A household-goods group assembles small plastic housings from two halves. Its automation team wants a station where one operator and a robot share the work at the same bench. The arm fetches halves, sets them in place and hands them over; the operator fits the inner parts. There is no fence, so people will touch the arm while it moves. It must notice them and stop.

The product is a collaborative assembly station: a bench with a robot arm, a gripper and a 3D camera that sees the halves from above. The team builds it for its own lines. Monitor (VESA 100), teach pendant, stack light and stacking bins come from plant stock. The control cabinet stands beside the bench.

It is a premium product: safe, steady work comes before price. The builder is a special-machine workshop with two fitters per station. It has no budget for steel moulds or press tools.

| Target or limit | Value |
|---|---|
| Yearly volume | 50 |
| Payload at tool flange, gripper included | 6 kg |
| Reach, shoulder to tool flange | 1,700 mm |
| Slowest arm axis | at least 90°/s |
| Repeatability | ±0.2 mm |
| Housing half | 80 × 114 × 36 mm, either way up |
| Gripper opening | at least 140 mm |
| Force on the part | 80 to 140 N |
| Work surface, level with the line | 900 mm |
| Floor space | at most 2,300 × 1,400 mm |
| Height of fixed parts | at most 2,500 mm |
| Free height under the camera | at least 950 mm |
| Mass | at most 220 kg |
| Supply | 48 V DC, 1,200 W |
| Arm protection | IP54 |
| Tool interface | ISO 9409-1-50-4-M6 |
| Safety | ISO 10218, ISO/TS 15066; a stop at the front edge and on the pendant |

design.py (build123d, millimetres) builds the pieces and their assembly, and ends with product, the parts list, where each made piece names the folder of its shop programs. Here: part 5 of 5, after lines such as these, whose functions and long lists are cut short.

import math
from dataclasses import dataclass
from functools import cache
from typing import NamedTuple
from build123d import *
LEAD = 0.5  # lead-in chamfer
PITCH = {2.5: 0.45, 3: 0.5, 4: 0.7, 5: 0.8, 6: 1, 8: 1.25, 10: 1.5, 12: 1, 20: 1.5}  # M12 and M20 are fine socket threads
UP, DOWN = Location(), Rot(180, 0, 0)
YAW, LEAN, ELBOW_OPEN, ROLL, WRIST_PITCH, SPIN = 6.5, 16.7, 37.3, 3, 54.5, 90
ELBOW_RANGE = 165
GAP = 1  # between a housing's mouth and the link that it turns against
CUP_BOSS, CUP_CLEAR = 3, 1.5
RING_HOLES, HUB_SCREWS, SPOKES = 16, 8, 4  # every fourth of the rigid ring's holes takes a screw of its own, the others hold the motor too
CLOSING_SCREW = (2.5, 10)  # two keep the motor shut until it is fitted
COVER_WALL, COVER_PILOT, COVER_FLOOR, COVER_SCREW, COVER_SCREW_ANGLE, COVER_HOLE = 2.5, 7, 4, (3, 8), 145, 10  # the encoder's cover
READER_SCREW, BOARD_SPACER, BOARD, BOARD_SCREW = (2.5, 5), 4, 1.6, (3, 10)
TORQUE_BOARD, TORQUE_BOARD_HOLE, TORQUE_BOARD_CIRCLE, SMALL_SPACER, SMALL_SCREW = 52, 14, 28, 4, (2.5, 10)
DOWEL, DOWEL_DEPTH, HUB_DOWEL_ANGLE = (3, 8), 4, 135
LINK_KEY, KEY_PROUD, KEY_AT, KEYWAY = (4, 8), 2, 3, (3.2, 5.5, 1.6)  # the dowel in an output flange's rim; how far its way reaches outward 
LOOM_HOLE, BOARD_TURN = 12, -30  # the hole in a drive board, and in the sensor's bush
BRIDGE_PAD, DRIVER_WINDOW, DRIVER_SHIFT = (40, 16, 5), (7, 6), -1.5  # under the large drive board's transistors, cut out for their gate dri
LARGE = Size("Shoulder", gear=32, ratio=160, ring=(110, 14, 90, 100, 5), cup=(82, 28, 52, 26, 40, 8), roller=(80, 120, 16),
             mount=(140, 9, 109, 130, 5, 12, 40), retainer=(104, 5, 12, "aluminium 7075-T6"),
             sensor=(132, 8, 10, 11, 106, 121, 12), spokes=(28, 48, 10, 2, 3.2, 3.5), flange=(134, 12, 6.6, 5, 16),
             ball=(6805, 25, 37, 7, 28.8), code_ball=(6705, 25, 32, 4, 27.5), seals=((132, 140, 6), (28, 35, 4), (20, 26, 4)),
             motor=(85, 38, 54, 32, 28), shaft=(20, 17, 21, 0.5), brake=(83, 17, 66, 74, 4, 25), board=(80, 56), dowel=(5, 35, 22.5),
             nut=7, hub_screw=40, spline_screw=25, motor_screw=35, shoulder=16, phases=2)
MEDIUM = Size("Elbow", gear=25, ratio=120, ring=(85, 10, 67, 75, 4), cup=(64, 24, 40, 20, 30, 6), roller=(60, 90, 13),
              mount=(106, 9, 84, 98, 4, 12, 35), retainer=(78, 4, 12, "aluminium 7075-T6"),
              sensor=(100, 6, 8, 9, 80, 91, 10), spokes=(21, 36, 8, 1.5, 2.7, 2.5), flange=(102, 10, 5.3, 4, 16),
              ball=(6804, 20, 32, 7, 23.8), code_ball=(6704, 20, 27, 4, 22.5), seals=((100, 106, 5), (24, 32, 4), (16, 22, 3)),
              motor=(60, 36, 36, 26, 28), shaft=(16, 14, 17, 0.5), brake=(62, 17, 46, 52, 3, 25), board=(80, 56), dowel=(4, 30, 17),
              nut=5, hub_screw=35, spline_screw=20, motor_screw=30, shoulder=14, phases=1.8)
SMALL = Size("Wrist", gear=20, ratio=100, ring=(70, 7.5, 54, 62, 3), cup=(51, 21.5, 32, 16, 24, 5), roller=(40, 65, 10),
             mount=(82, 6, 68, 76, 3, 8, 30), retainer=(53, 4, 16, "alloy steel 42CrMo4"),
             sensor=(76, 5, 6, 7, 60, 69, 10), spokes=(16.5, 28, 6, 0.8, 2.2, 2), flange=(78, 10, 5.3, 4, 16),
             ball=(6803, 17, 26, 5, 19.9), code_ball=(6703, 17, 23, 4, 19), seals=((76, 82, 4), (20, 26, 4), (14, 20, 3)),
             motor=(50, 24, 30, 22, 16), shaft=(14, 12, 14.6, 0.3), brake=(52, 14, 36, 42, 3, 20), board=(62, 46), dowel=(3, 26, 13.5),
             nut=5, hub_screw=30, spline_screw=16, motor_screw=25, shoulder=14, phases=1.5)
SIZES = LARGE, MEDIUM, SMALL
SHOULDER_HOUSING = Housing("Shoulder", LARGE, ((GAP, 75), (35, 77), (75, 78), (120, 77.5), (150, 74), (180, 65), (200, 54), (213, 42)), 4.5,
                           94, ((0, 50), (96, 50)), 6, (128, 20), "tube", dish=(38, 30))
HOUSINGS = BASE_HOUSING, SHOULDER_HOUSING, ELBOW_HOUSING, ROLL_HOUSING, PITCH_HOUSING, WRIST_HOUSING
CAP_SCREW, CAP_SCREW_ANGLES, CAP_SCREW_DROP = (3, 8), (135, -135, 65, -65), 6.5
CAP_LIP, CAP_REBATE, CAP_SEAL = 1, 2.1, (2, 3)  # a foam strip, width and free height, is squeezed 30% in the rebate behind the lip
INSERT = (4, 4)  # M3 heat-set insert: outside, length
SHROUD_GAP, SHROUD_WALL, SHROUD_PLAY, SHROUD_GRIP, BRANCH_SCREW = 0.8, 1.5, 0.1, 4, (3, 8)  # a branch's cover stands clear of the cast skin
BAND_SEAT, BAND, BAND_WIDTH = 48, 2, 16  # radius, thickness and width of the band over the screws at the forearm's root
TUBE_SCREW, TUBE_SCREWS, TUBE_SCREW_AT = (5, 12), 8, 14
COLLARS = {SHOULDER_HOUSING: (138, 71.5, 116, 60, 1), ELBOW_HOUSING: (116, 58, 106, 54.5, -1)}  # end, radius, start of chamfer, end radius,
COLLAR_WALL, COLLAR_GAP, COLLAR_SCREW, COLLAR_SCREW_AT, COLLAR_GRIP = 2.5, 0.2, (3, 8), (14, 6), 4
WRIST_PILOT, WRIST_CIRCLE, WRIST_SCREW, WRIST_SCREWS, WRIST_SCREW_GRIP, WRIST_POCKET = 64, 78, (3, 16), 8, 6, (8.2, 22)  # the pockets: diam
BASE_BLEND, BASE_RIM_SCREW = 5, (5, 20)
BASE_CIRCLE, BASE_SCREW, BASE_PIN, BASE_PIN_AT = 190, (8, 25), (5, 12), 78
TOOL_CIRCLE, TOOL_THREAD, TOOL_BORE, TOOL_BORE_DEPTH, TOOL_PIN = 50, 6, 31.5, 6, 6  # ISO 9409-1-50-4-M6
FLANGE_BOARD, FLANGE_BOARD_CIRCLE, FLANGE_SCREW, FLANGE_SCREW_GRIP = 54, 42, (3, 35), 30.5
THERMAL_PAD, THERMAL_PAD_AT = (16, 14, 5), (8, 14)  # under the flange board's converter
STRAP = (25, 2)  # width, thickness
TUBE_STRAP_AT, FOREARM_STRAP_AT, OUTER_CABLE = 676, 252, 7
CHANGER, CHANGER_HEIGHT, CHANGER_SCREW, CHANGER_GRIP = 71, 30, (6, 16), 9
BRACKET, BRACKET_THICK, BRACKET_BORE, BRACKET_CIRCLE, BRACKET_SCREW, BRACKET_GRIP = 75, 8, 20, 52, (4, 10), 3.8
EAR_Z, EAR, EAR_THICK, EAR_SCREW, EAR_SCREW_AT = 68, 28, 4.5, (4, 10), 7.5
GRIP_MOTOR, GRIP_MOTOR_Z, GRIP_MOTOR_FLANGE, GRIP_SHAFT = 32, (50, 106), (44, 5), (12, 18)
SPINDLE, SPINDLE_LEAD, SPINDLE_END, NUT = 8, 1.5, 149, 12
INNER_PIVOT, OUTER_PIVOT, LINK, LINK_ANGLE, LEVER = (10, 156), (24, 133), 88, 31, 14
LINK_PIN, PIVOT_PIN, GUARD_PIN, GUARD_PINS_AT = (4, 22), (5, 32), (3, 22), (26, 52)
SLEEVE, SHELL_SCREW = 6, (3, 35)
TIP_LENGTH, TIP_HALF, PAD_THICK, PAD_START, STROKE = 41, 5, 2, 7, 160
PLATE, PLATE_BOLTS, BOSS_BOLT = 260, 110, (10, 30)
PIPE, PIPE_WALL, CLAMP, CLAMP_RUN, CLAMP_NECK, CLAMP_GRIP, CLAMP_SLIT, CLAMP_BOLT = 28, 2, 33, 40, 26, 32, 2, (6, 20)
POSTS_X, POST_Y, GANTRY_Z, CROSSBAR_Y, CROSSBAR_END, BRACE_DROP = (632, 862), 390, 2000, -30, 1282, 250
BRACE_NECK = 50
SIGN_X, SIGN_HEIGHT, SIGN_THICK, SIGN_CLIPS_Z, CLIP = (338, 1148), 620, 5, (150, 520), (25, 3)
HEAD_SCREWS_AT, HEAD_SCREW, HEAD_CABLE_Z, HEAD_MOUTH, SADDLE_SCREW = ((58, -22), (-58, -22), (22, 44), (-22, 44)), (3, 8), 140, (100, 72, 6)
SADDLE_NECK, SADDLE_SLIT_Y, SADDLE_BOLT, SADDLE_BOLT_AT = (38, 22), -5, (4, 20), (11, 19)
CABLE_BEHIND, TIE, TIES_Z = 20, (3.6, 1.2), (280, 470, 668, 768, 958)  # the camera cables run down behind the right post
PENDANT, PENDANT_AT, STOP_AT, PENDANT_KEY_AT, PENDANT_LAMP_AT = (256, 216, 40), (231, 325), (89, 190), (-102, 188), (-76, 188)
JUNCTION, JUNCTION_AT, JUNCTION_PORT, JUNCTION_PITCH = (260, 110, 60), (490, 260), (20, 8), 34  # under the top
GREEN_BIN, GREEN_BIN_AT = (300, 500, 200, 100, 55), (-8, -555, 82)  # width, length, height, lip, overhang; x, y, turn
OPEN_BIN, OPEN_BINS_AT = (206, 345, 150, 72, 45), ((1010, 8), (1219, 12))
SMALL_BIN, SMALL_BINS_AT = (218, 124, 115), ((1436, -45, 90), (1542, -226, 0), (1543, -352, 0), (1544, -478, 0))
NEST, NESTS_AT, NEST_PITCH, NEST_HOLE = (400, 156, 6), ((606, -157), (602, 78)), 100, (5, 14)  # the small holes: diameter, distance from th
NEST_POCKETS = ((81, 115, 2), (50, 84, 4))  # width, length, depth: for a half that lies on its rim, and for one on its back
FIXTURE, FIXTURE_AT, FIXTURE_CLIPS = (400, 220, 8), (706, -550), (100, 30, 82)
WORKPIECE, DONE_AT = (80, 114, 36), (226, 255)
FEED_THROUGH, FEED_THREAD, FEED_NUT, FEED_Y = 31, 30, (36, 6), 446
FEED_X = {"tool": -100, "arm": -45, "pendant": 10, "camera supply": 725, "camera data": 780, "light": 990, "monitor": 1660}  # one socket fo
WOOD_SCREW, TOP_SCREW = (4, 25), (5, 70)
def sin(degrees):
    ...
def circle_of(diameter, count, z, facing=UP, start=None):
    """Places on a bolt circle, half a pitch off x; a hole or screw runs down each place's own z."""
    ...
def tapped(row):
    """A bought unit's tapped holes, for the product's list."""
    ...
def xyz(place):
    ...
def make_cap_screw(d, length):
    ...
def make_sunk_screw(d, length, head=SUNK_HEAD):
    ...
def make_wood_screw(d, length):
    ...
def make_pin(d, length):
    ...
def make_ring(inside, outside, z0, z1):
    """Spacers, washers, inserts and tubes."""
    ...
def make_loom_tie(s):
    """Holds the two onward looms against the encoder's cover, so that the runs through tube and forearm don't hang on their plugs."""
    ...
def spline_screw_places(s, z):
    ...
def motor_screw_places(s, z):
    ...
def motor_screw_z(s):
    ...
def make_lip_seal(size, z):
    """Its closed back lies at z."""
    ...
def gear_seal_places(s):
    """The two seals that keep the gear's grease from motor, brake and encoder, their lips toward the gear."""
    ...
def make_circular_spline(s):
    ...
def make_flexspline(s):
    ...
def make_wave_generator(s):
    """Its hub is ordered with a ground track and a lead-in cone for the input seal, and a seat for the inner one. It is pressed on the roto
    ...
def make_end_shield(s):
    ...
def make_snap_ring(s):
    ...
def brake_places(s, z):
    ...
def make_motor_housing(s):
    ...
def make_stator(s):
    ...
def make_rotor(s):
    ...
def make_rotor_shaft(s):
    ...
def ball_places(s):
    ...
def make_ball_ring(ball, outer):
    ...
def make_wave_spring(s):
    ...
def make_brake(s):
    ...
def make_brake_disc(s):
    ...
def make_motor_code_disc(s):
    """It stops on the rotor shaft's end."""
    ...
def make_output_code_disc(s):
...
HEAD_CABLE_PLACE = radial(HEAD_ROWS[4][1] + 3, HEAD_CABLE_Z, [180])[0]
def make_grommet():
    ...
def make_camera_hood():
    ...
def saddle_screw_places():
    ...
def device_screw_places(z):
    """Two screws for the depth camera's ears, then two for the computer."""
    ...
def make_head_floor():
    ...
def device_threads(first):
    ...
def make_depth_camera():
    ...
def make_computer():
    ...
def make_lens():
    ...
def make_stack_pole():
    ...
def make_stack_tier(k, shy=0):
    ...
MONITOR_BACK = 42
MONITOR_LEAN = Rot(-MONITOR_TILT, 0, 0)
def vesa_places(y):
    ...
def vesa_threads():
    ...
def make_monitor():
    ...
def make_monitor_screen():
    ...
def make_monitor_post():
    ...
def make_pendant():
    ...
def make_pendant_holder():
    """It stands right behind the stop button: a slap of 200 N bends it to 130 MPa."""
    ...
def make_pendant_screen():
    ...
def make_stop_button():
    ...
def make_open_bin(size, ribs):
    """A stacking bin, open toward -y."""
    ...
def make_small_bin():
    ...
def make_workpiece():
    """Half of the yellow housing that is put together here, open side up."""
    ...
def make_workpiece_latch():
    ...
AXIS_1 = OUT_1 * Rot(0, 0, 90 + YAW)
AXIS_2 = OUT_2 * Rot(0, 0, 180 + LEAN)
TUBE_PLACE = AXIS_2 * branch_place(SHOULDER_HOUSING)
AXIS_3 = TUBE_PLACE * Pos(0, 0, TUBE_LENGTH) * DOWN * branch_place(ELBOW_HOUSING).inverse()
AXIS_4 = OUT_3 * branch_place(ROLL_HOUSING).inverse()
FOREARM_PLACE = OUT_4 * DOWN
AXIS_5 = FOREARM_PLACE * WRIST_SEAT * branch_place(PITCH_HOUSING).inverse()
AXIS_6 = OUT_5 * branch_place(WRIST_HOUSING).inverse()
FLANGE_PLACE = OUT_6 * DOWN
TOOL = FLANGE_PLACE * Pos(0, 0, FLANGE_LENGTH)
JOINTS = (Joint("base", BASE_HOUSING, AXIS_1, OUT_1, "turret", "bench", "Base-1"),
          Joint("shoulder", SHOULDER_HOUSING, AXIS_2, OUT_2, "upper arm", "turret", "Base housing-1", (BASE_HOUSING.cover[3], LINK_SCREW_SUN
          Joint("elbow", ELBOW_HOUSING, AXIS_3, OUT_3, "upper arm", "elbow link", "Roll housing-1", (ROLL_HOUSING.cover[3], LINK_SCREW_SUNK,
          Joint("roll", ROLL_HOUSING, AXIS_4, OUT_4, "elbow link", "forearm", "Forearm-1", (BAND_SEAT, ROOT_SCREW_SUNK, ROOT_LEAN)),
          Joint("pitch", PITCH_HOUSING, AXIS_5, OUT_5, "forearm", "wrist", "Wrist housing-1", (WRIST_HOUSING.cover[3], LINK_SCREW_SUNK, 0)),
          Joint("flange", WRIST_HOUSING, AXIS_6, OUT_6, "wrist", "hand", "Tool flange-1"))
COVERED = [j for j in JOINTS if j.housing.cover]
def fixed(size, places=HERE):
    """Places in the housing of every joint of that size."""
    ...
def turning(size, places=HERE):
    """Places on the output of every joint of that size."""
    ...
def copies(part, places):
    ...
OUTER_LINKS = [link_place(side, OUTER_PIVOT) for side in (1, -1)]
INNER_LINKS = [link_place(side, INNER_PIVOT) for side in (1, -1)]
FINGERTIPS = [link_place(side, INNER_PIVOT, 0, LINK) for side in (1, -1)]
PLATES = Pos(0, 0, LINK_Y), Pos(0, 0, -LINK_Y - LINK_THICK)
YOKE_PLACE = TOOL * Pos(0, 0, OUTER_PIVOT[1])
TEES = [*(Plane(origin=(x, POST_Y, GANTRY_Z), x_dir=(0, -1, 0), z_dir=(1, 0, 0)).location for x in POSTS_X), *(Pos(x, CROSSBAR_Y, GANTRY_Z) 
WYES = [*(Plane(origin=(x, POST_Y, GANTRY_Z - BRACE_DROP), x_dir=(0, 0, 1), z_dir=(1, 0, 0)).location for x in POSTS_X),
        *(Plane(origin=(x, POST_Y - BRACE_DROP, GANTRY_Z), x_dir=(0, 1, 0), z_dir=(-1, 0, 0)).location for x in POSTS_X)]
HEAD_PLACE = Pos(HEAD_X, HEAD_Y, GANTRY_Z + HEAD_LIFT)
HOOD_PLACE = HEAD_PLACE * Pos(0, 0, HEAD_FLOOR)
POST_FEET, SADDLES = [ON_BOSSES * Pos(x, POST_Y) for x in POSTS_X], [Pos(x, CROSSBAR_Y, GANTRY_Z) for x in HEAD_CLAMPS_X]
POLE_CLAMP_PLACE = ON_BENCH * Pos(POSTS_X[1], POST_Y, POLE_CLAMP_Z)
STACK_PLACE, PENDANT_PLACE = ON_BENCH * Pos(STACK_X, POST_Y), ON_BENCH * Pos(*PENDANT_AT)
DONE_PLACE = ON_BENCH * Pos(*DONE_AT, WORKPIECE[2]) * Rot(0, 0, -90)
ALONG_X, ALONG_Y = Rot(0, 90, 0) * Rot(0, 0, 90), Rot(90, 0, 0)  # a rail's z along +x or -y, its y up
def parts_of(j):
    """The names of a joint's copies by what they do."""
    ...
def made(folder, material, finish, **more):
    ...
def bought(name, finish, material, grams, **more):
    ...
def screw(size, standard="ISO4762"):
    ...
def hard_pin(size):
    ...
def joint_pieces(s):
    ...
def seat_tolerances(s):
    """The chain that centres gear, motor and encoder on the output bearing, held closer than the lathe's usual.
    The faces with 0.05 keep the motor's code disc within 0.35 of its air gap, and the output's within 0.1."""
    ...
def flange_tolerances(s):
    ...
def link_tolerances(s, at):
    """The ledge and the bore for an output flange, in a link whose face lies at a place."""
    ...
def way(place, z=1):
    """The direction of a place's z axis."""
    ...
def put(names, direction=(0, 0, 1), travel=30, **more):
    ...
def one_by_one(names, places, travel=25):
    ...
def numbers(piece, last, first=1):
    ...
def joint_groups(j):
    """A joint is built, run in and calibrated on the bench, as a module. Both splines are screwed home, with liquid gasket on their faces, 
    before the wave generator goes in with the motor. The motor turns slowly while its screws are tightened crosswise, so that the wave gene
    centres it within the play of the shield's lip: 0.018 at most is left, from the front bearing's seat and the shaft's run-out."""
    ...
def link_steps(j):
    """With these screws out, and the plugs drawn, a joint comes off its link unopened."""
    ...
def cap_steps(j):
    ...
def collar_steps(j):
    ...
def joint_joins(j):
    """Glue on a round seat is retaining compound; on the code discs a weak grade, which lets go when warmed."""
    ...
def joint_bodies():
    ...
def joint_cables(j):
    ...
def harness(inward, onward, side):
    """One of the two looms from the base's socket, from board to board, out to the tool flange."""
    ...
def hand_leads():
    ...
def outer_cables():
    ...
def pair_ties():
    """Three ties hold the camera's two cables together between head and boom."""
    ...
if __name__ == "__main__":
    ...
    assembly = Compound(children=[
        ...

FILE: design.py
        *copies(make_lip_seal(SMALL.seals[0], GAP + LEAD), fixed(SMALL)),  # Wrist lip seal
        *copies(make_flexspline(SMALL), turning(SMALL)),  # Wrist flexspline
        *copies(make_cap_screw(SMALL.cup[5], SMALL.hub_screw), turning(SMALL, circle_of(SMALL.cup[4], HUB_SCREWS, SMALL.cup_z + CUP_BOSS))),  # Wrist hub screw
        *copies(make_circular_spline(SMALL), fixed(SMALL)),  # Wrist circular spline
        *copies(make_cap_screw(SMALL.ring[4], SMALL.spline_screw), fixed(SMALL, spline_screw_places(SMALL, SMALL.ring_end))),  # Wrist spline screw
        *copies(make_wave_generator(SMALL), fixed(SMALL)),  # Wrist wave generator
        *copies(make_lip_seal(SMALL.seals[1], 0), fixed(SMALL, gear_seal_places(SMALL)[:1])),  # Wrist input seal
        *copies(make_lip_seal(SMALL.seals[2], 0), fixed(SMALL, gear_seal_places(SMALL)[1:])),  # Wrist inner seal
        *copies(make_end_shield(SMALL), fixed(SMALL)),  # Wrist end shield
        *copies(make_snap_ring(SMALL), fixed(SMALL)),  # Wrist snap ring
        *copies(make_motor_housing(SMALL), fixed(SMALL)),  # Wrist motor housing
        *copies(make_cap_screw(SMALL.ring[4], SMALL.motor_screw), fixed(SMALL, motor_screw_places(SMALL, motor_screw_z(SMALL)))),  # Wrist motor screw
        *copies(make_stator(SMALL), fixed(SMALL)),  # Wrist stator
        *copies(make_rotor(SMALL), fixed(SMALL)),  # Wrist rotor
        *copies(make_rotor_shaft(SMALL), fixed(SMALL)),  # Wrist rotor shaft
        *copies(make_ball_ring(SMALL.ball, False), fixed(SMALL, ball_places(SMALL))),  # Wrist bearing inner ring
        *copies(make_ball_ring(SMALL.ball, True), fixed(SMALL, ball_places(SMALL))),  # Wrist bearing outer ring
        *copies(make_wave_spring(SMALL), fixed(SMALL)),  # Wrist wave spring
        *copies(make_brake(SMALL), fixed(SMALL)),  # Wrist brake
        *copies(make_brake_disc(SMALL), fixed(SMALL)),  # Wrist brake disc
        *copies(make_cap_screw(*SMALL.brake[4:]), fixed(SMALL, brake_places(SMALL, SMALL.brake_end))),  # Wrist brake screw
        *copies(make_motor_code_disc(SMALL), fixed(SMALL)),  # Wrist motor code disc
        *copies(make_output_code_disc(SMALL), turning(SMALL)),  # Wrist output code disc
        *copies(make_ball_ring(SMALL.code_ball, False), turning(SMALL, [Pos(0, 0, SMALL.floor_z)])),  # Wrist code bearing inner ring
        *copies(make_ball_ring(SMALL.code_ball, True), fixed(SMALL, [Pos(0, 0, SMALL.floor_z)])),  # Wrist code bearing outer ring
        *copies(make_encoder_reader(SMALL), fixed(SMALL)),  # Wrist encoder reader
        *copies(make_encoder_cover(SMALL), fixed(SMALL)),  # Wrist encoder cover
        *copies(make_loom_tie(SMALL), fixed(SMALL)),  # Wrist loom tie
        TOOL * Pos(TOOL_CIRCLE / 2, 0, -5) * make_pin(TOOL_PIN, 12),  # Tool pin-1
        TOOL * make_quick_changer(),  # Quick changer-1
        TOOL * make_release_button(),  # Release button-1
        *copies(make_cap_screw(*CHANGER_SCREW), [TOOL * at for at in circle_of(TOOL_CIRCLE, 4, CHANGER_GRIP)]),  # Changer screw
        TOOL * make_gripper_bracket(),  # Gripper bracket-1
        *copies(make_cap_screw(*BRACKET_SCREW), [TOOL * at for at in bracket_places(CHANGER_HEIGHT + BRACKET_GRIP)]),  # Bracket screw
        TOOL * make_gripper_shell(1),  # Gripper back shell-1
        TOOL * make_gripper_shell(-1),  # Gripper front shell-1
        *copies(make_sunk_screw(*EAR_SCREW), [TOOL * at for at in ear_places(EAR_X[1])]),  # Ear screw
        *copies(make_cap_screw(*SHELL_SCREW), [TOOL * at for at in pivot_places(INNER_PIVOT, SHELL_SCREW_Y, -1)]),  # Shell screw
        *copies(make_pivot_sleeve(), [TOOL * at for at in pivot_places(INNER_PIVOT, -LINK_BAY_DEPTH, 1)]),  # Pivot sleeve
        *copies(make_pin(*PIVOT_PIN), [TOOL * at for at in pivot_places(OUTER_PIVOT, -PIVOT_PIN[1] / 2, 1)]),  # Pivot pin
        TOOL * make_grip_motor(),  # Grip motor-1
        TOOL * make_grip_spindle(),  # Grip spindle-1
        YOKE_PLACE * make_grip_nut(),  # Grip nut-1
        YOKE_PLACE * make_yoke(),  # Yoke-1
        TOOL * make_yoke_cover(),  # Yoke cover-1
        *copies(make_link(True), [link * at for link in OUTER_LINKS for at in PLATES]),  # Outer link
        *copies(make_link(False), [link * at for link in INNER_LINKS for at in PLATES]),  # Inner link
        *copies(make_pin(*LINK_PIN), [link * Pos(*at, -LINK_PIN[1] / 2) for link in OUTER_LINKS for at in ((LINK, 0), LEVER_PIN)]),  # Link pin
        *copies(make_pin(*LINK_PIN), [link * Pos(LINK, 0, -LINK_PIN[1] / 2) for link in INNER_LINKS]),  # Link pin
        *copies(make_pin(*GUARD_PIN), [link * Pos(x, 0, -GUARD_PIN[1] / 2) for link in INNER_LINKS for x in GUARD_PINS_AT]),  # Guard pin

        *copies(make_finger_guard(), INNER_LINKS),  # Link guard
        *copies(make_fingertip(), FINGERTIPS),  # Fingertip
        *copies(make_finger_pad(), [at * Pos((PAD_START + TIP_LENGTH - 2) / 2, -TIP_HALF, 0) * Rot(90, 0, 0) for at in FINGERTIPS]),  # Finger pad
        TUBE_PLACE * Pos(0, 0, TUBE_STRAP_AT - SHOULDER_HOUSING.face - STRAP[0] / 2) * make_tube_strap(),  # Tube strap-1
        FOREARM_PLACE * make_forearm_strap(),  # Forearm strap-1
        *copies(make_pipe_foot(), POST_FEET),  # Post foot
        *copies(make_pipe(POST), [Pos(x, POST_Y, POST_FLOOR) for x in POSTS_X]),  # Post
        *copies(make_pipe(BOOM), [Pos(x, POST_Y + CLAMP_RUN / 2, GANTRY_Z) * ALONG_Y for x in POSTS_X]),  # Boom
        *copies(make_pipe(BRACE), [at * Rot(0, 0, 45) * Pos(BRACE_NECK - 0.2, 0, 0) * Rot(0, 90, 0) for at in WYES[:2]]),  # Brace
        Pos(CROSSBAR_END - CROSSBAR, CROSSBAR_Y, GANTRY_Z) * ALONG_X * make_pipe(CROSSBAR),  # Crossbar-1
        *copies(make_pipe_plug(), [Pos(CROSSBAR_END, CROSSBAR_Y, GANTRY_Z) * Rot(0, 90, 0), Pos(CROSSBAR_END - CROSSBAR, CROSSBAR_Y, GANTRY_Z) * Rot(0, -90, 0)]),  # Pipe plug
        *copies(make_pipe_plug(), [Pos(x, POST_Y + CLAMP_RUN / 2, GANTRY_Z) * Rot(-90, 0, 0) for x in POSTS_X]),  # Pipe plug
        *copies(make_clamp_half(90, True), TEES),  # Tee clamp back
        *copies(make_clamp_half(90, False), TEES),  # Tee clamp front
        *copies(make_clamp_half(45, True), WYES),  # Brace clamp back
        *copies(make_clamp_half(45, False), WYES),  # Brace clamp front
        *copies(make_cap_screw(*CLAMP_BOLT), [at * clamp_bolt_place(90) for at in TEES] + [at * clamp_bolt_place(45) for at in WYES]),  # Clamp bolt
        *copies(make_cap_screw(*CLAMP_BOLT), [at * FOOT_BOLT_PLACE for at in POST_FEET] + [POLE_CLAMP_PLACE * POLE_BOLT_PLACE]),  # Clamp bolt
        POLE_CLAMP_PLACE * make_pole_clamp(True),  # Pole clamp front-1
        POLE_CLAMP_PLACE * make_pole_clamp(False),  # Pole clamp back-1
        *copies(make_cable_tie(), [ON_BENCH * Pos(POSTS_X[1], POST_Y, z) for z in TIES_Z]),  # Cable tie
        *copies(make_sign_clip(), [ON_BENCH * Pos(x, POST_Y, z) for x in POSTS_X for z in SIGN_CLIPS_Z]),  # Sign clip
        ON_BENCH * Pos(sum(SIGN_X) / 2, POST_Y - PIPE / 2 - CLIP[1], SIGN_HEIGHT / 2) * ALONG_Y * make_sign(),  # Sign-1
        *copies(make_saddle_clamp(), SADDLES),  # Saddle clamp
        *copies(make_cap_screw(*SADDLE_BOLT), [saddle * at for saddle in SADDLES for at in saddle_bolt_places()]),  # Saddle bolt
        HEAD_PLACE * make_head_floor(),  # Head floor-1
        *copies(make_sunk_screw(*SADDLE_SCREW), [HEAD_PLACE * at for at in saddle_screw_places()]),  # Saddle screw
        HOOD_PLACE * make_depth_camera(),  # Depth camera-1
        HOOD_PLACE * make_computer(),  # Vision computer-1
        HOOD_PLACE * make_camera_hood(),  # Camera hood-1
        HOOD_PLACE * HEAD_CABLE_PLACE * make_grommet(),  # Cable grommet-1
        *copies(make_lens(), [HOOD_PLACE * at for at in lens_places()]),  # Face camera
        *copies(make_ring(HEAD_SCREW[0], INSERT[0], -INSERT[1], 0), [HOOD_PLACE * at for at in head_screw_places(0)]),  # Hood insert
        *copies(make_cap_screw(*HEAD_SCREW), [HEAD_PLACE * at for at in head_screw_places(0) + device_screw_places(0)]),  # Head screw
        STACK_PLACE * make_stack_pole(),  # Stack light pole-1
        STACK_PLACE * make_stack_tier(3, 1),  # Blue tier-1
        STACK_PLACE * make_stack_tier(4),  # Tier ring-1
        STACK_PLACE * make_stack_tier(5, 1),  # Red tier-1
        STACK_PLACE * make_stack_tier(6),  # Stack light lid-1
        MONITOR_PLACE * make_monitor_post(),  # Monitor post-1
        MONITOR_PLACE * MONITOR_LEAN * make_monitor(),  # Monitor-1
        MONITOR_PLACE * MONITOR_LEAN * make_monitor_screen(),  # Monitor screen-1
        *copies(make_cap_screw(4, 10), [MONITOR_PLACE * MONITOR_LEAN * at for at in vesa_places(MONITOR_BACK + 4)]),  # Monitor screw
        HOLDER_PLACE * make_pendant_holder(),  # Pendant holder-1
        PENDANT_PLACE * make_pendant(),  # Teach pendant-1
        PENDANT_PLACE * make_pendant_screen(),  # Pendant screen-1
        PENDANT_PLACE * Pos(STOP_AT[0], 0, STOP_AT[1]) * ALONG_Y * make_stop_button(),  # Emergency stop button-1
        *copies(make_nest(NEST), [ON_BENCH * Pos(*at) for at in NESTS_AT]),  # Nest
        ON_BENCH * Pos(*FIXTURE_AT) * make_nest(FIXTURE),  # Fixture plate-1
        *copies(make_fixture_clip(), [ON_BENCH * Pos(*FIXTURE_AT) * at for at in fixture_clip_places()]),  # Fixture clip
        *copies(make_cap_screw(4, 10), [ON_BENCH * Pos(*FIXTURE_AT, 4) * at for at in fixture_clip_places()]),  # Clip screw
        *copies(make_wood_screw(*WOOD_SCREW), wood_screw_places()),  # Bench screw
        ON_BENCH * Pos(*GREEN_BIN_AT[:2]) * Rot(0, 0, GREEN_BIN_AT[2]) * make_open_bin(GREEN_BIN, 4),  # Green bin-1
        *copies(make_open_bin(OPEN_BIN, 2), [ON_BENCH * Pos(*at) for at in OPEN_BINS_AT]),  # Open bin
        *copies(make_small_bin(), [ON_BENCH * Pos(x, y) * Rot(0, 0, turn) for x, y, turn in SMALL_BINS_AT]),  # Small bin
        *copies(make_workpiece(), [ON_BENCH * Pos(*NESTS_AT[0]) * Pos(x, 0, NEST[2] - NEST_POCKETS[1][2]) for x in NEST_PLACES]),  # Workpiece
        *copies(make_workpiece(), [ON_BENCH * Pos(*NESTS_AT[1]) * Pos(x, 0, NEST[2] - NEST_POCKETS[0][2] + WORKPIECE[2]) * DOWN for x in NEST_PLACES]),  # Workpiece
        *copies(make_workpiece(), [DONE_PLACE * turn * Pos(0, 0, -WORKPIECE[2]) for turn in (UP, DOWN)]),  # Workpiece
        DONE_PLACE * make_workpiece_latch(),  # Workpiece latch-1
    ])

    WHITE, BLACK, ALUMINIUM, STEEL = "#ecebe6 paint", "black plastic", "aluminium 6061-T6", "mild steel S235"
    FRAME_PAINT, ACROSS = "light grey paint", way(TOOL * Rot(90, 0, 0))
    STACK_LIGHT, SCREEN, PENDANT_UNIT = "LED stack light, 24 V 3 W, red and blue, on a pole", "22 inch monitor, 24 V 25 W, VESA 100", "teach pendant, 10 inch, 24 V 12 W, with emergency stop"
    STOP_UNIT = "emergency stop station, latching mushroom button, two opening contacts, 24 V 2 A"
    CHANGER_UNIT = "quick changer, ISO 9409-1-50-4-M6, with contacts"  # its robot side and its tool side are drawn as one
    GRIP_DRIVE = "spindle drive 32 mm: geared servo motor 24 V 30 W with encoder, driver and thrust bearing, lead screw Tr8 x 1.5 and flange nut; 1.2 N m to 200 rpm, 400 rpm idle"
    PIPE_FINISH = "#e9e6dc paint"
    OPEN_ANGLE, SHUT_ANGLE = (math.degrees(math.asin((half + TIP_HALF + PAD_THICK - INNER_PIVOT[0]) / LINK)) - LINK_ANGLE for half in (STROKE / 2, 0))
    GRIP_RANGE = [round(LEVER * sin(SHUT_ANGLE), 3), round(LEVER * sin(OPEN_ANGLE), 3)]
    SIDES = ("upper", "lower")
    # Lasting and peak N m, degrees a second. The lasting torque stays within the gear's permissible average torque (281, 140 and 64 N m) and what the motor gives through it.
    RATINGS = {LARGE: (280, 345, 100), MEDIUM: (108, 165, 150), SMALL: (38, 50, 225)}
    base, shoulder, elbow, roll, pitch, flange = JOINTS
    arm = joint_bodies()
    tube_screws = numbers("Tube screw", 2 * TUBE_SCREWS), [TUBE_PLACE * at for at in tube_holes()[0].places]
    legs, rails = numbers("Leg", 4), ["Long rail-1", "Post rail-1"]
    outer_plates, inner_plates = numbers("Outer link", 4), numbers("Inner link", 4)
    wood_screws = numbers("Bench screw", len(wood_screw_places()))

    product = {
        "name": "Collaborative robot arm assembly station with gripper and 3D camera",
        "yearly": 50,
        "pieces": {
            "Foot plate": made("foot_plate", STEEL, FRAME_PAINT),
            "Leg": made("leg", STEEL, FRAME_PAINT),
            "Long rail": made("long_rail", STEEL, FRAME_PAINT),
            "Post rail": made("post_rail", STEEL, FRAME_PAINT),
            "Stretcher": made("stretcher", STEEL, FRAME_PAINT),
            "Cross rail": made("cross_rail", STEEL, FRAME_PAINT),
            "Arm rail": made("arm_rail", STEEL, FRAME_PAINT),
            "Boss": made("boss", STEEL, FRAME_PAINT),
            "Bench top": made("bench_top", "MDF", "#f2f2f4 paint"),
            "Top screw": {"bought": "WOOD {}x{}".format(*TOP_SCREW)},
            "Bench screw": {"bought": "WOOD {}x{}".format(*WOOD_SCREW)},
            "Feed through": bought("bulkhead socket for supply and data, M30 x 1.5", BLACK, "PA6", 35, threads=[{"male": True, "d": FEED_THREAD, "pitch": 1.5, "from": [0, 0, -15], "to": [0, 0, FEED_END]}]),
            "Feed through nut": bought("lock nut M30 x 1.5", BLACK, "PA6", 4, threads=[{"male": False, "d": FEED_THREAD, "pitch": 1.5, "from": [0, 0, 0], "to": [0, 0, FEED_NUT[1]]}]),
            "Junction box": bought("terminal box {} x {} x {} with seven glands, fused terminals, a data coupler and a force-guided relay, 24 V 6 A".format(*JUNCTION), "light grey plastic", "ABS", 750),
            "Front stop box": bought(STOP_UNIT, "yellow plastic", "PC", 150),
            "Front stop button": bought(STOP_UNIT, "#d0342c plastic", "PA6", 20),
            "Box screw": {"bought": "WOOD {}x{}".format(*WOOD_SCREW)},
            "Mounting plate": made("mounting_plate", STEEL, "zinc steel"),
            "Boss bolt": screw(BOSS_BOLT),
            "Base pin": {"bought": "ISO2338 {}x{}".format(*BASE_PIN)},
            "Base": made("base", ALUMINIUM, "aluminium"),
            "Base screw": screw(BASE_SCREW),
            "Base rim screw": screw(BASE_RIM_SCREW),
            "Base socket": bought("hybrid panel socket M23, 48 V 30 A and bus, M20 x 1.5", "nickel", "brass", 45, threads=[{"male": True, "d": 20, "pitch": PITCH[20], "from": [0, 0, 0], "to": [0, 0, -6]}]),
            **{f"{h.name} housing": made(f"{h.name.lower()}_housing", "aluminium A356", WHITE) for h in HOUSINGS},
            **{f"{h.name} cap": made(f"{h.name.lower()}_cap", "PA12", WHITE) for h in HOUSINGS},
            **{f"{h.name} cap seal": bought("self-adhesive EPDM foam strip {} x {}".format(*CAP_SEAL), "black rubber", "foam", 0.4) for h in HOUSINGS},
            **{f"{h.name} collar {side}": made(f"{h.name.lower()}_collar_{side}", "PA12", WHITE) for h in COLLARS for side in ("left", "right")},
            "Collar screw": screw(COLLAR_SCREW),
            **{f"{j.housing.name} shroud {side}": made(f"{j.housing.name.lower()}_shroud_{side}", "PA12", WHITE) for j in COVERED for side in ("left", "right")},
            "Shroud screw": screw(BRANCH_SCREW, "ISO10642"),
            "Upper arm tube": made("upper_arm_tube", ALUMINIUM, "aluminium"),
            "Tube screw": screw(TUBE_SCREW, "ISO10642"),
            "Forearm": made("forearm", "aluminium A356", WHITE),
            "Forearm screw": screw(WRIST_SCREW, "ISO10642"),
            "Forearm dowel": {"bought": "ISO2338 {}x{}".format(*DOWEL)},
            "Forearm band": bought(f"flat silicone sealing band 90 x {BAND_WIDTH} x {BAND}", "#ecebe6 rubber", "silicone", 11),
            "Keypad": bought("membrane keypad, five keys for hand guiding, self-adhesive", "light grey plastic", "PC", 4),
            "Cap insert": {"bought": "INSERT M3x4"},
            "Cap screw": {**screw(CAP_SCREW, "ISO10642"), "finish": "blackened steel"},
            "Tool flange": made("tool_flange", ALUMINIUM, "aluminium"),
            "Flange screw": screw(FLANGE_SCREW),
            "LED strip": bought("flexible LED ring, 48 V 1.5 W, self-adhesive", "#7dffa0 plastic", "PET", 3),
            "Light ring": made("light_ring", "acrylic", "#8cf5a4 plastic"),
            "Tool socket": bought("M12 panel socket, 8 pins, 24 V 3 A", BLACK, "brass", 9, threads=[{"male": True, "d": 12, "pitch": PITCH[12], "from": [0, 0, 0], "to": [0, 0, -9]}]),
            "Flange board": made("flange_board", "FR4", "green plastic"),
            "Thermal pad": bought("silicone thermal pad {} x {} x {}, 3 W/m K, self-adhesive".format(*THERMAL_PAD), "grey rubber", "silicone", 3),
            "Torque board": made("torque_board", "FR4", "green plastic"),
            "Large drive board": made("large_drive_board", "FR4", "green plastic"),
            "Small drive board": made("small_drive_board", "FR4", "green plastic"),
            "Small spacer": bought(f"spacer 2.7 x 5 x {SMALL_SPACER}", "brass", "brass", 0.5),
            "Small board screw": screw(SMALL_SCREW),
            "Strain gauge": bought("foil shear rosette, two grids of 1000 ohm at 45 degrees", "#c98a2b plastic", "PET", 0.02),
            "Sensor dowel": {"bought": "ISO2338 {}x{}".format(*DOWEL)},
            "Closing screw": screw(CLOSING_SCREW),
            "Reader screw": screw(READER_SCREW),
            "Encoder cover screw": screw(COVER_SCREW, "ISO10642"),
            "Bridge pad": bought("die-cut silicone thermal pad {} x {} x {}, 3 W/m K, self-adhesive".format(*BRIDGE_PAD), "grey rubber", "silicone", 6),
            "Power plug": bought("XT30 board socket and plug, 2 poles, 15 A lasting, 30 A for seconds", "yellow plastic", "PA6", 2),
            "Motor plug": bought("MR30 board socket and plug, 3 poles, 15 A lasting, 30 A for seconds", "yellow plastic", "PA6", 3),
            "Loom grommet": bought(f"split grommet for three leads, for a {LOOM_HOLE} mm hole", "black rubber", "silicone", 0.7),
            "Link key": {"bought": "ISO2338 {}x{}".format(*LINK_KEY)},
            "Roll output flange": made("roll_output_flange", "aluminium 7075-T6", "aluminium"),
            "Board spacer": bought(f"spacer 3.2 x 5.5 x {BOARD_SPACER}", "brass", "brass", 0.5),
            "Board screw": screw(BOARD_SCREW),
            **{f"{s.name} {piece}": entry for s in SIZES for piece, entry in joint_pieces(s).items()},
            "Tool pin": {"bought": f"ISO2338 {TOOL_PIN}x12"},
            "Quick changer": bought(CHANGER_UNIT, "aluminium", "aluminium", 200, threads=tapped(changer_threads())),
            "Release button": bought(CHANGER_UNIT, "#3f86c8 plastic", "PA6", 3),
            "Changer screw": screw(CHANGER_SCREW),
            "Gripper bracket": made("gripper_bracket", ALUMINIUM, "aluminium"),
            "Bracket screw": screw(BRACKET_SCREW),
            "Gripper back shell": made("gripper_back_shell", ALUMINIUM, "#96969a paint"),
            "Gripper front shell": made("gripper_front_shell", ALUMINIUM, "#96969a paint"),
            "Ear screw": screw(EAR_SCREW, "ISO10642"),
            "Shell screw": screw(SHELL_SCREW),
            "Pivot sleeve": made("pivot_sleeve", "phosphor bronze", "bronze"),
            "Pivot pin": hard_pin(PIVOT_PIN),
            "Grip motor": bought(GRIP_DRIVE, "blackened steel", "steel", 250),
            "Grip spindle": bought(GRIP_DRIVE, "steel", "steel", 30),
            "Grip nut": bought(GRIP_DRIVE, "bronze", "bronze", 8),
            "Yoke": made("yoke", "alloy steel 42CrMo4", "steel"),
            "Yoke cover": made("yoke_cover", "PA12", BLACK),
            "Outer link": made("outer_link", "alloy steel 42CrMo4", "nickel"),
            "Inner link": made("inner_link", "alloy steel 42CrMo4", "nickel"),
            "Link pin": hard_pin(LINK_PIN),
            "Guard pin": {"bought": "ISO2338 {}x{}".format(*GUARD_PIN)},
            "Link guard": made("link_guard", "PA12", BLACK),
            "Fingertip": made("fingertip", ALUMINIUM, "black paint"),
            "Finger pad": made("finger_pad", "rubber NBR", "black rubber"),
            "Tube strap": bought("hook-and-loop cable strap 25 x 420", "black fabric", "fabric", 9),
            "Forearm strap": bought("hook-and-loop cable strap 25 x 300", "black fabric", "fabric", 6),
            "Post foot": bought("slit pipe foot, 28 mm, for an M10 screw", "black paint", "steel", 210, threads=tapped(foot_thread())),
            "Post": made("post", STEEL, PIPE_FINISH),
            "Boom": made("boom", STEEL, PIPE_FINISH),
            "Brace": made("brace", STEEL, PIPE_FINISH),
            "Crossbar": made("crossbar", STEEL, PIPE_FINISH),
            "Pipe plug": bought("soft end plug for 28 x 2 pipe", BLACK, "TPE", 4),
            "Tee clamp back": bought("pipe joint 28 mm, tee, threaded half", "black paint", "steel", 60, threads=tapped(clamp_thread(90))),
            "Tee clamp front": bought("pipe joint 28 mm, tee, plain half", "black paint", "steel", 55),
            "Brace clamp back": bought("pipe joint 28 mm, 45 degrees, threaded half", "black paint", "steel", 80, threads=tapped(clamp_thread(45))),
            "Brace clamp front": bought("pipe joint 28 mm, 45 degrees, plain half", "black paint", "steel", 75),
            "Clamp bolt": screw(CLAMP_BOLT),
            "Pole clamp front": bought("twin pipe clamp 28 and 22 mm, threaded half", "black paint", "aluminium", 28, threads=tapped(pole_clamp_thread())),
            "Pole clamp back": bought("twin pipe clamp 28 and 22 mm, plain half", "black paint", "aluminium", 28),
            "Cable tie": bought("cable tie 3.6 x 200", "white plastic", "PA6", 0.8),
            "Sign clip": bought("pipe clip 28 mm, self-adhesive", "white plastic", "PA6", 6),
            "Sign": made("sign", "acrylic", "#d9d8dc plastic"),
            "Saddle clamp": bought("slit pipe saddle 28 mm with M5 thread", "black paint", "aluminium", 45, threads=[thread for row in saddle_threads() for thread in tapped(row)]),
            "Saddle bolt": screw(SADDLE_BOLT),
            "Head floor": made("head_floor", "aluminium 5052-H32", WHITE),
            "Saddle screw": screw(SADDLE_SCREW, "ISO10642"),
            "Depth camera": bought("colour and infrared depth camera, USB 5 V 3.5 W", BLACK, "aluminium", 90, threads=tapped(device_threads(0))),
            "Vision computer": bought("fanless vision computer, 24 V 15 W, Ethernet", "dark grey paint", "aluminium", 420, threads=tapped(device_threads(2))),
            "Camera hood": made("camera_hood", "PA12", WHITE),
            "Face camera": bought("camera module with lens, USB 5 V 0.5 W", BLACK, "PC", 4),
            "Cable grommet": bought("push-in cable grommet for a 16 mm hole", "black rubber", "rubber EPDM", 2),
            "Hood insert": {"bought": "INSERT M3x4"},
            "Head screw": screw(HEAD_SCREW),
            "Stack light pole": bought(STACK_LIGHT, "#c9c9c6 plastic", "ABS", 330),
            "Blue tier": bought(STACK_LIGHT, "#1e6bff plastic", "PC", 40),
            "Tier ring": bought(STACK_LIGHT, "#c9c9c6 plastic", "ABS", 8),
            "Red tier": bought(STACK_LIGHT, "#8c2a14 plastic", "PC", 40),
            "Stack light lid": bought(STACK_LIGHT, "#c9c9c6 plastic", "ABS", 12),
            "Monitor post": bought("monitor post with tilting VESA 100 head", "black paint", "steel", 1600),
            "Monitor": bought(SCREEN, BLACK, "ABS", 1700, threads=tapped(vesa_threads())),
            "Monitor screen": bought(SCREEN, "#cfe0f5 plastic", "PET", 900),
            "Monitor screw": screw((4, 10)),
            "Pendant holder": made("pendant_holder", "steel DC01", "black paint"),
            "Teach pendant": bought(PENDANT_UNIT, BLACK, "PC-ABS", 650),
            "Pendant screen": bought(PENDANT_UNIT, "#bfdcfa plastic", "glass", 130),
            "Emergency stop button": bought(PENDANT_UNIT, "#d0342c plastic", "PA6", 20),
            "Nest": made("nest", ALUMINIUM, "aluminium"),
            "Fixture plate": made("fixture_plate", ALUMINIUM, "aluminium"),
            "Fixture clip": bought("locating clip for an M4 screw", BLACK, "PA6", 4),
            "Clip screw": screw((4, 10)),
            "Green bin": bought("stacking bin 500 x 300 x 200", "#2f3d2c plastic", "PP", 1100, prop=True),
            "Open bin": bought("stacking bin 350 x 210 x 150", "#2c4fd0 plastic", "PP", 430, prop=True),
            "Small bin": bought("small parts box 220 x 125 x 115", "#2441d6 plastic", "PP", 190, prop=True),
            "Workpiece": bought("housing half that the station assembles", "#dfd22e plastic", "ABS", 40, prop=True),
            "Workpiece latch": bought("latch of the assembled housing", BLACK, "ABS", 5, prop=True),
        },
        "bodies": {
            "bench": arm["bench"],
            "turret": arm["turret"],
            "upper arm": [*arm["upper arm"], "Upper arm tube-1", *tube_screws[0], *(f"{h.name} collar {side}-1" for h in COLLARS for side in ("left", "right")), *numbers("Collar screw", 4), "Tube strap-1"],
            "elbow link": arm["elbow link"],
            "forearm": [*arm["forearm"], *numbers("Forearm screw", WRIST_SCREWS), "Forearm dowel-1", "Forearm band-1", "Forearm strap-1"],
            "wrist": [*arm["wrist"], "Keypad-1"],
            "hand": [*arm["hand"], "LED strip-1", "Light ring-1", *numbers("Tool socket", 2), "Flange board-1", "Thermal pad-1", *numbers("Small spacer", 14, 13), *numbers("Small board screw", 14, 13), "Tool pin-1",
                     "Quick changer-1", "Release button-1", *numbers("Changer screw", 4), "Gripper bracket-1", *numbers("Bracket screw", 4), "Gripper back shell-1", "Gripper front shell-1",
                     *numbers("Ear screw", 4), *numbers("Shell screw", 2), *numbers("Pivot sleeve", 2), *numbers("Pivot pin", 2), "Grip motor-1", "Yoke cover-1"],
            **{f"{j.name} rotor": arm[f"{j.name} rotor"] for j in JOINTS},
            "spindle": ["Grip spindle-1"],
            "yoke": ["Yoke-1", "Grip nut-1"],
            **{f"{side} outer link": [*outer_plates[2 * k:2 * k + 2], *numbers("Link pin", 2 * k + 2, 2 * k + 1)] for k, side in enumerate(SIDES)},
            **{f"{side} inner link": [*inner_plates[2 * k:2 * k + 2], f"Link pin-{5 + k}", *numbers("Guard pin", 2 * k + 2, 2 * k + 1), f"Link guard-{k + 1}"] for k, side in enumerate(SIDES)},
            **{f"{side} finger": [f"Fingertip-{k + 1}", f"Finger pad-{k + 1}"] for k, side in enumerate(SIDES)},
        },
        "joins": [
            *([f"Foot plate-{k + 1}", leg, "weld"] for k, leg in enumerate(legs)),
            *([rails[k % 2], leg, "weld"] for k, leg in enumerate(legs)),
            *([f"Cross rail-{k + 1}", leg, "weld"] for k in range(4) for leg in legs[k // 2 * 2:k // 2 * 2 + 2]),
            *([cross, rail, "weld"] for cross in ("Cross rail-5", "Arm rail-1", "Arm rail-2") for rail in rails),
            *(["Stretcher-1", leg, "weld"] for leg in legs[1::2]),
            *([f"Boss-{k + 1}", ("Arm rail-1", "Arm rail-2", "Post rail-1")[k // 2], "weld"] for k in range(len(BOSSES_AT))),
            *([name, "Mounting plate-1", "press"] for name in numbers("Base pin", 2)),
            *(join for j in JOINTS for join in joint_joins(j)),
            ["Upper arm tube-1", "Shoulder housing-1", "glue"], ["Upper arm tube-1", "Elbow housing-1", "glue"],
            ["Forearm dowel-1", "Pitch housing-1", "press"], ["Forearm band-1", "Forearm-1", "tie"],
            ["Keypad-1", "Wrist cap-1", "glue"], ["Thermal pad-1", "Tool flange-1", "glue"], ["LED strip-1", "Tool flange-1", "glue"], ["Light ring-1", "Tool flange-1", "glue"], ["Tool pin-1", "Quick changer-1", "press"],
            *([name, "Gripper back shell-1", "press"] for name in numbers("Pivot pin", 2)),
            ["Grip nut-1", "Yoke-1", "glue"],
            *([f"Link pin-{2 * (k // 2) + n}", plate, "press"] for k, plate in enumerate(outer_plates) for n in (1, 2)),
            *([pin, plate, "press"] for k, plate in enumerate(inner_plates) for pin in (f"Link pin-{5 + k // 2}", *numbers("Guard pin", 2 * (k // 2) + 2, 2 * (k // 2) + 1))),
            *([f"Finger pad-{k}", f"Fingertip-{k}", "glue"] for k in (1, 2)),
            ["Tube strap-1", "Upper arm tube-1", "tie"], ["Forearm strap-1", "Forearm-1", "tie"], *([name, "Post-2", "tie"] for name in numbers("Cable tie", len(TIES_Z))),
            *([f"Pole clamp {half}-1", pipe, "clamp"] for half in ("front", "back") for pipe in ("Post-2", "Stack light pole-1")),
            *([f"Post-{k}", f"Post foot-{k}", "clamp"] for k in (1, 2)),
            *([f"{clamp} clamp {half}-{k + 2 * n}", pipe.format(k), "clamp"] for k in (1, 2) for half in ("back", "front") for clamp, n, pipes in (
                ("Tee", 0, ("Post-{}", "Boom-{}")), ("Tee", 1, ("Boom-{}", "Crossbar-1")), ("Brace", 0, ("Post-{}", "Brace-{}")), ("Brace", 1, ("Boom-{}", "Brace-{}"))) for pipe in pipes),
            *([plug, pipe, "press"] for plug, pipe in zip(numbers("Pipe plug", 4), ("Crossbar-1", "Crossbar-1", "Boom-1", "Boom-2"))),
            *([f"Sign clip-{k + 1}", f"Post-{k // 2 + 1}", "clamp"] for k in range(4)), *([name, "Sign-1", "glue"] for name in numbers("Sign clip", 4)),
            *([name, "Crossbar-1", "clamp"] for name in numbers("Saddle clamp", 2)),
            *([name, "Camera hood-1", "glue"] for name in numbers("Face camera", 2)), *([name, "Camera hood-1", "press"] for name in (*numbers("Hood insert", 4), "Cable grommet-1")),  # the inserts are melted in
            *([name, "Bench top-1", "rests"] for name in ("Teach pendant-1", "Green bin-1", *numbers("Open bin", 2), *numbers("Small bin", 4), "Workpiece-9")),
            *([f"Workpiece-{k + 1}", f"Nest-{k // 4 + 1}", "rests"] for k in range(8)), ["Workpiece-10", "Workpiece-9", "rests"],
            ["Workpiece latch-1", "Workpiece-9", "glue"],
        ],
        # The ranges are the bare arm's. In the station the controller narrows them, to keep it off bench and gantry and to spare the outer cable.
        "joints": [
            {"name": "base", "type": "hinge", "on": "bench", "moves": "turret", "at": xyz(AXIS_1), "axis": way(AXIS_1), "range": [-360 - YAW, 360 - YAW]},
            {"name": "shoulder", "type": "hinge", "on": "turret", "moves": "upper arm", "at": xyz(AXIS_2), "axis": way(AXIS_2), "range": [-360 - LEAN, 360 - LEAN]},
            {"name": "elbow", "type": "hinge", "on": "upper arm", "moves": "elbow link", "at": xyz(AXIS_3), "axis": way(AXIS_3), "range": [ELBOW_OPEN - 180 - ELBOW_RANGE, ELBOW_OPEN - 180 + ELBOW_RANGE]},
            {"name": "roll", "type": "hinge", "on": "elbow link", "moves": "forearm", "at": xyz(AXIS_4), "axis": way(AXIS_4, -1), "range": [-360 - ROLL, 360 - ROLL]},
            {"name": "pitch", "type": "hinge", "on": "forearm", "moves": "wrist", "at": xyz(AXIS_5), "axis": way(AXIS_5, -1), "range": [WRIST_PITCH - 360, WRIST_PITCH + 360]},
            {"name": "flange", "type": "hinge", "on": "wrist", "moves": "hand", "at": xyz(AXIS_6), "axis": way(AXIS_6, -1), "range": [-360, 360]},
            *({"name": f"{j.name} rotor", "type": "hinge", "on": j.body, "moves": f"{j.name} rotor", "at": xyz(j.frame * Pos(0, 0, j.size.stator_z)), "axis": way(j.frame, 1 if j.size is not SMALL else -1)} for j in JOINTS),
            {"name": "grip", "type": "slide", "on": "hand", "moves": "yoke", "at": xyz(YOKE_PLACE), "axis": way(TOOL), "range": GRIP_RANGE},
            {"name": "spindle", "type": "hinge", "on": "hand", "moves": "spindle", "at": xyz(TOOL * Pos(0, 0, GRIP_MOTOR_Z[1])), "axis": way(TOOL)},
            *({"name": f"{side} outer link", "type": "hinge", "on": "hand", "moves": f"{side} outer link", "at": xyz(at), "axis": way(at)} for side, at in zip(SIDES, OUTER_LINKS)),
            *({"name": f"{side} inner link", "type": "hinge", "on": "hand", "moves": f"{side} inner link", "at": xyz(at), "axis": way(at)} for side, at in zip(SIDES, INNER_LINKS)),
            *({"name": f"{side} finger", "type": "hinge", "on": f"{side} inner link", "moves": f"{side} finger", "at": xyz(at), "axis": way(at)} for side, at in zip(SIDES, FINGERTIPS)),
        ],

        "loops": [
            *({"between": [f"{side} outer link", f"{side} finger"], "at": xyz(at * Pos(LINK, 0, 0)), "axis": way(at)} for side, at in zip(SIDES, OUTER_LINKS)),
            *({"between": ["yoke", f"{side} outer link"], "type": "slot", "at": xyz(at * Pos(*LEVER_PIN)), "axis": way(at), "along": way(TOOL * Rot(0, 90, 0))} for side, at in zip(SIDES, OUTER_LINKS)),
        ],
        "couples": [
            *({"follows": f"{j.name} rotor", "drive": j.name, "ratio": j.size.ratio * (1 if j.size is LARGE else -1), "between": parts_of(j)["wave generator"] + parts_of(j)["flexspline"], "unit": True} for j in JOINTS),
            {"follows": "spindle", "drive": "grip", "ratio": -360 / SPINDLE_LEAD, "between": ["Grip spindle-1", "Grip nut-1"], "unit": True},
        ],
        "drives": [
            *({"joint": j.name, "by": parts_of(j)["stator"] + parts_of(j)["rotor"], **dict(zip(("rated", "peak", "speed"), RATINGS[j.size])), "brake": True} for j in JOINTS),
            {"joint": "grip", "by": ["Grip motor-1", "Grip spindle-1"], "rated": 1550, "peak": 1600, "speed": 10, "brake": False},
        ],
        "tools": [{"on": "Tool flange-1", "at": xyz(TOOL), "payload_kg": 6}],
        # Supply, from the controller (a cabinet of its own, with the mains, their fuses and earth, the braking resistor and a two-channel safety relay,
        # which the pendant's button and the front stop, in series, open).
        # Three 48 V feeds with one return, and the bus, run by the arm's bench socket and the base socket from drive board to drive board, and end on the flange board:
        #   Motor feed, 25 A for seconds and 13 A lasting, through a contactor, in the power loom. Each drive board: three phases to its stator
        #   (at peak torque 16 A rms at base and shoulder, 11 A at the elbow, 5 A in the wrist). The last run takes 2 A, into the flange board's two-pole socket.
        #   Safety feed, 1 A, through the safety relay, in the control loom. It alone feeds the brakes (24 V mean, a fuse on each board) and switches the gate drivers' supply on:
        #   without it the brakes close and no bridge can switch, whatever a controller does and whatever the motors generate.
        #   Control feed, 3 A, always on, in the control loom with the bus. Each drive board: its logic, 5 V and data to its encoder reader, 3.3 V and data to its torque board.
        #   On the flange board it feeds the logic and the LED strip. The keypad goes to the last drive board.
        #   So the arm is braked on its path before the relay opens, and is watched afterwards.
        #   Tool sockets, 24 V, 3 A, a fuse each: made from the motor feed on the flange board, by a converter that runs only while the safety feed is on.
        # One more cable runs from the controller to the junction box, with the front stop's two channels, the coil of the box's relay, data, and two 24 V feeds:
        #   Gripper, 2 A, through both contacts of that relay, whose coil hangs on the safety relay and whose opening contact the controller watches; on by the tool socket of the bench,
        #   the outer cable and the quick changer to the grip motor's own driver, which holds the pads' force to 120 N. Either stop button cuts it, and the spindle keeps the workpiece.
        #   Fittings, 4 A, a fuse each: monitor, stack light and vision computer, which feeds the cameras with 5 V. The pendant has its own cable from the controller.
        # To free a person, the pendant's release key, while it is held, closes the safety feed and the gripper's relay with the contactor open:
        # each brake is let go against its shorted motor, and the gripper, which then takes no other order, opens.
        "cables": [*harness("in", "out", 1), *harness("control in", "control out", -1), *hand_leads(), *(cable for j in JOINTS for cable in joint_cables(j)), *outer_cables(), *pair_ties()],
        # The screws and ring nuts of arm and gripper go in with medium thread lock. The looms are threaded and plugged as each joint goes on.
        "order": [
            put(numbers("Foot plate", 4)), put(legs), put(rails, travel=60), put("Stretcher-1", (0, 1, 0), 60), put(numbers("Cross rail", 2), (-1, 0, 0), 60), put(numbers("Cross rail", 4, 3), (1, 0, 0), 60),
            put(["Cross rail-5", *numbers("Arm rail", 2)], travel=60), put(numbers("Boss", len(BOSSES_AT)), travel=60), put("Bench top-1"), put(numbers("Top screw", 6), (0, 0, -1), 75), put(numbers("Feed through", len(FEED_X)), travel=40),
            put(numbers("Feed through nut", len(FEED_X)), (0, 0, -1), 15), put(["Junction box-1", "Front stop box-1", "Front stop button-1"], (0, 0, -1)), put(numbers("Box screw", 4), (0, 0, -1)),
            put("Mounting plate-1"), put(numbers("Boss bolt", 4), travel=35), put(numbers("Base pin", 2)),
            put([*numbers("Nest", 2), "Fixture plate-1"]), put(wood_screws[:12]), put(numbers("Fixture clip", 4)), put(numbers("Clip screw", 4)),
            put(numbers("Workpiece", 9), travel=150), put("Workpiece-10", travel=10), put("Workpiece latch-1", (0, -1, 0), 10),
            *(group for j in JOINTS for group in joint_groups(j)),
            {"group": "base and shoulder", "steps": [put("@base joint"), put("@shoulder joint", way(AXIS_2)), *link_steps(shoulder)]},
            {"group": "arm base", "steps": [
                put("Base-1"), put("Base socket-1", (0, 1, 0)), put(parts_of(base)["sensor dowel"], travel=10), put("@base and shoulder"), put(parts_of(base)["rim screw"], (0, 0, -1), 75)]},
            put("@arm base"), put(numbers("Base screw", 4, 3)),
            *({"put": [f"Base screw-{k}"], "path": [[0, 0, 30], [x, 0, 0]]} for k, x in ((1, 60), (2, -60))),  # the turret is turned aside to drive these two
            *cap_steps(base),
            put("Upper arm tube-1", way(TUBE_PLACE), 45), *one_by_one(*(row[:TUBE_SCREWS] for row in tube_screws)),
            put("@elbow joint", way(TUBE_PLACE), 45), *one_by_one(*(row[TUBE_SCREWS:] for row in tube_screws)), *cap_steps(shoulder), *collar_steps(shoulder),
            {"group": "tool flange", "steps": [
                put("Tool flange-1"), put(parts_of(flange)["sensor dowel"], way(AXIS_6), 10), put("LED strip-1", way(AXIS_6), 12), put("Light ring-1", way(AXIS_6), 12), *one_by_one(numbers("Tool socket", 2), [FLANGE_PLACE * at for at in tool_socket_places()]),
                put(["Thermal pad-1", *numbers("Small spacer", 14, 13)], way(AXIS_6), 35), put("Flange board-1", way(AXIS_6), 35), put(numbers("Small board screw", 14, 13), way(AXIS_6), 40)]},
            {"group": "wrist", "steps": [
                put("@pitch joint"), put("Forearm dowel-1", way(FOREARM_PLACE, -1), 10), put("@flange joint", way(AXIS_5, -1)), *link_steps(pitch),
                put("@tool flange", way(TOOL)), put(parts_of(flange)["rim screw"], way(TOOL), 50), *cap_steps(flange)]},
            {"group": "outer arm", "steps": [
                put("Forearm-1"), put("@wrist", way(FOREARM_PLACE), 10), *one_by_one(numbers("Forearm screw", WRIST_SCREWS), [FOREARM_PLACE * at for at in wrist_screw_places()], 50),
                put("@roll joint", way(AXIS_4)), *link_steps(roll), {"put": ["Forearm band-1"], "in_place": "opened"}, *cap_steps(pitch)]},
            put("@outer arm", way(AXIS_3, -1)), *link_steps(elbow), *cap_steps(roll), *cap_steps(elbow), *collar_steps(elbow),
            {"group": "gripper", "steps": [
                put("Gripper back shell-1"), put(numbers("Pivot pin", 2), ACROSS), put(numbers("Pivot sleeve", 2), ACROSS),
                put([outer_plates[0], outer_plates[3], inner_plates[0], inner_plates[3]], ACROSS, 40), put([*numbers("Link pin", 6), *numbers("Guard pin", 4)], ACROSS, 40),
                {"group": "yoke and nut", "steps": [put("Yoke-1"), put("Grip nut-1", way(TOOL))]},
                {"group": "grip drive", "steps": [put(["Grip motor-1", "Grip spindle-1"]), put("@yoke and nut", way(TOOL))]},  # the nut is screwed on
                put("@grip drive", ACROSS, 40), put("Yoke cover-1", ACROSS), put(numbers("Link guard", 2), ACROSS),
                *({"group": f"{side} fingertip", "steps": [put(f"Fingertip-{k + 1}"), put(f"Finger pad-{k + 1}", way(at * Rot(90, 0, 0)), 5)]} for k, (side, at) in enumerate(zip(SIDES, FINGERTIPS))),
                *(put(f"@{side} fingertip", ACROSS) for side in SIDES), put([outer_plates[1], outer_plates[2], inner_plates[1], inner_plates[2]], ACROSS),
                put("Gripper front shell-1", ACROSS), put(numbers("Shell screw", 2), ACROSS, 40)]},
            {"group": "changer", "steps": [put(["Quick changer-1", "Release button-1"]), put("Tool pin-1", way(TOOL, -1))]},
            put("@changer", way(TOOL)), put(numbers("Changer screw", 4), way(TOOL), 45), put("Gripper bracket-1", way(TOOL)),
            put(numbers("Bracket screw", 4), way(TOOL), 60), put("@gripper", way(TOOL), 50), *one_by_one(numbers("Ear screw", 4), [TOOL * at for at in ear_places(EAR_X[1])], 15),
            {"put": ["Tube strap-1"], "in_place": "wound"}, {"put": ["Forearm strap-1"], "in_place": "wound"},
            put(numbers("Post foot", 2)), put(numbers("Boss bolt", 6, 5), travel=85), put(numbers("Post", 2), travel=55), put(numbers("Clamp bolt", 10, 9), (-1, 0, 0)),
            put(numbers("Sign clip", 4)[::2], travel=1000), put(numbers("Sign clip", 4)[1::2], travel=600),
            put([*numbers("Tee clamp back", 2), *numbers("Brace clamp back", 2), *numbers("Brace clamp front", 4, 3)], (-1, 0, 0)), put([*numbers("Boom", 2), *numbers("Brace", 2)], (1, 0, 0)),
            put([*numbers("Tee clamp front", 2), *numbers("Brace clamp front", 2), *numbers("Brace clamp back", 4, 3)], (1, 0, 0)),
            put(numbers("Tee clamp back", 4, 3), (0, 0, -1)), put("Crossbar-1"), put(numbers("Tee clamp front", 4, 3)),
            *one_by_one(numbers("Clamp bolt", 8), TEES + WYES, 30),
            {"group": "camera hood", "steps": [put("Camera hood-1"), put(numbers("Hood insert", 4), (0, 0, -1)), put(numbers("Face camera", 2), way(lens_places()[0])), put("Cable grommet-1", (-1, 0, 0), 15)]},
            {"group": "camera head", "steps": [
                put("Head floor-1"), put(numbers("Saddle clamp", 2), (0, 0, -1)), put(numbers("Saddle screw", 2)),
                put(numbers("Saddle bolt", 4), (0, -1, 0), 20),  # left loose until the head is aimed
                put(["Depth camera-1", "Vision computer-1"]),
                put("@camera hood", travel=110), put(numbers("Head screw", 8), (0, 0, -1), 60)]},
            put("@camera head", (1, 0, 0), 240), put("Pipe plug-1", (1, 0, 0)), put("Pipe plug-2", (-1, 0, 0)), put(numbers("Pipe plug", 4, 3), (0, 1, 0)),
            put(["Stack light pole-1", "Blue tier-1", "Tier ring-1", "Red tier-1", "Stack light lid-1"], travel=10), put(wood_screws[12:14]),
            put("Pole clamp front-1", (0, -1, 0), 20), put("Pole clamp back-1", (0, 1, 0), 20), put("Clamp bolt-11", (0, 1, 0)),
            *({"put": [name], "in_place": "tied"} for name in numbers("Cable tie", len(TIES_Z))), put("Sign-1", (0, -1, 0), 5),
            put("Monitor post-1"), put(wood_screws[14:18]), put(["Monitor-1", "Monitor screen-1"], way(MONITOR_PLACE * MONITOR_LEAN * ALONG_Y), 10),
            put(numbers("Monitor screw", 4), way(MONITOR_PLACE * MONITOR_LEAN * ALONG_Y, -1), 15), put("Pendant holder-1"), put(wood_screws[18:]),
            put(["Teach pendant-1", "Pendant screen-1", "Emergency stop button-1"], travel=45),
            put(["Green bin-1", *numbers("Open bin", 2), *numbers("Small bin", 4)], travel=10),
        ],
        "show": [
            {"move": {"shoulder": -14, "elbow": -16, "pitch": 30, "grip": GRIP_RANGE[1]}, "seconds": 0.7},
            {"move": {"base": -22.9, "shoulder": -15.1, "elbow": -13.3, "roll": -3, "pitch": 103.5, "flange": 73.6}, "seconds": 0.9},
            {"move": {"shoulder": -7.1, "elbow": -8.8, "pitch": 91}, "seconds": 0.5},
            {"move": {"grip": 1.8}, "seconds": 0.55},
            {"move": {"grip": GRIP_RANGE[1]}, "seconds": 0.55},
            {"move": {"shoulder": -15.1, "elbow": -13.3, "pitch": 103.5}, "seconds": 0.4},
            {"move": {"base": -43.8, "shoulder": 7.6, "elbow": -33.8, "pitch": 101.3, "flange": -37.3}, "seconds": 0.9},
            {"move": {"base": -40, "shoulder": -4, "elbow": -32, "roll": 55, "pitch": 45, "flange": 30, "grip": GRIP_RANGE[0]}, "seconds": 1.5},
            {"move": dict.fromkeys(("base", "shoulder", "elbow", "roll", "pitch", "flange", "grip"), 0), "seconds": 1.1},
        ],
        "stands": False,
        "mounted": numbers("Foot plate", 4),  # each by two M10 floor anchors
        "tolerances": {**{piece: entry for s in SIZES for piece, entry in seat_tolerances(s).items()}, "Roll output flange": flange_tolerances(SMALL), "Forearm": link_tolerances(SMALL, DOWN),
                       **{f"{j.housing.name} housing": link_tolerances(j.housing.carries, branch_place(j.housing)) for j in COVERED},
                       "together": [[f"{s.name} output hub", f"{s.name} torque sensor"] for s in SIZES]},
        "spec": {"grams": 180000, "volts": 48, "watts": 1200, "ip": 54, "mates": [["Monitor post-1", "VESA 100"], ["Tool flange-1", "PCD 50"]]},
    }
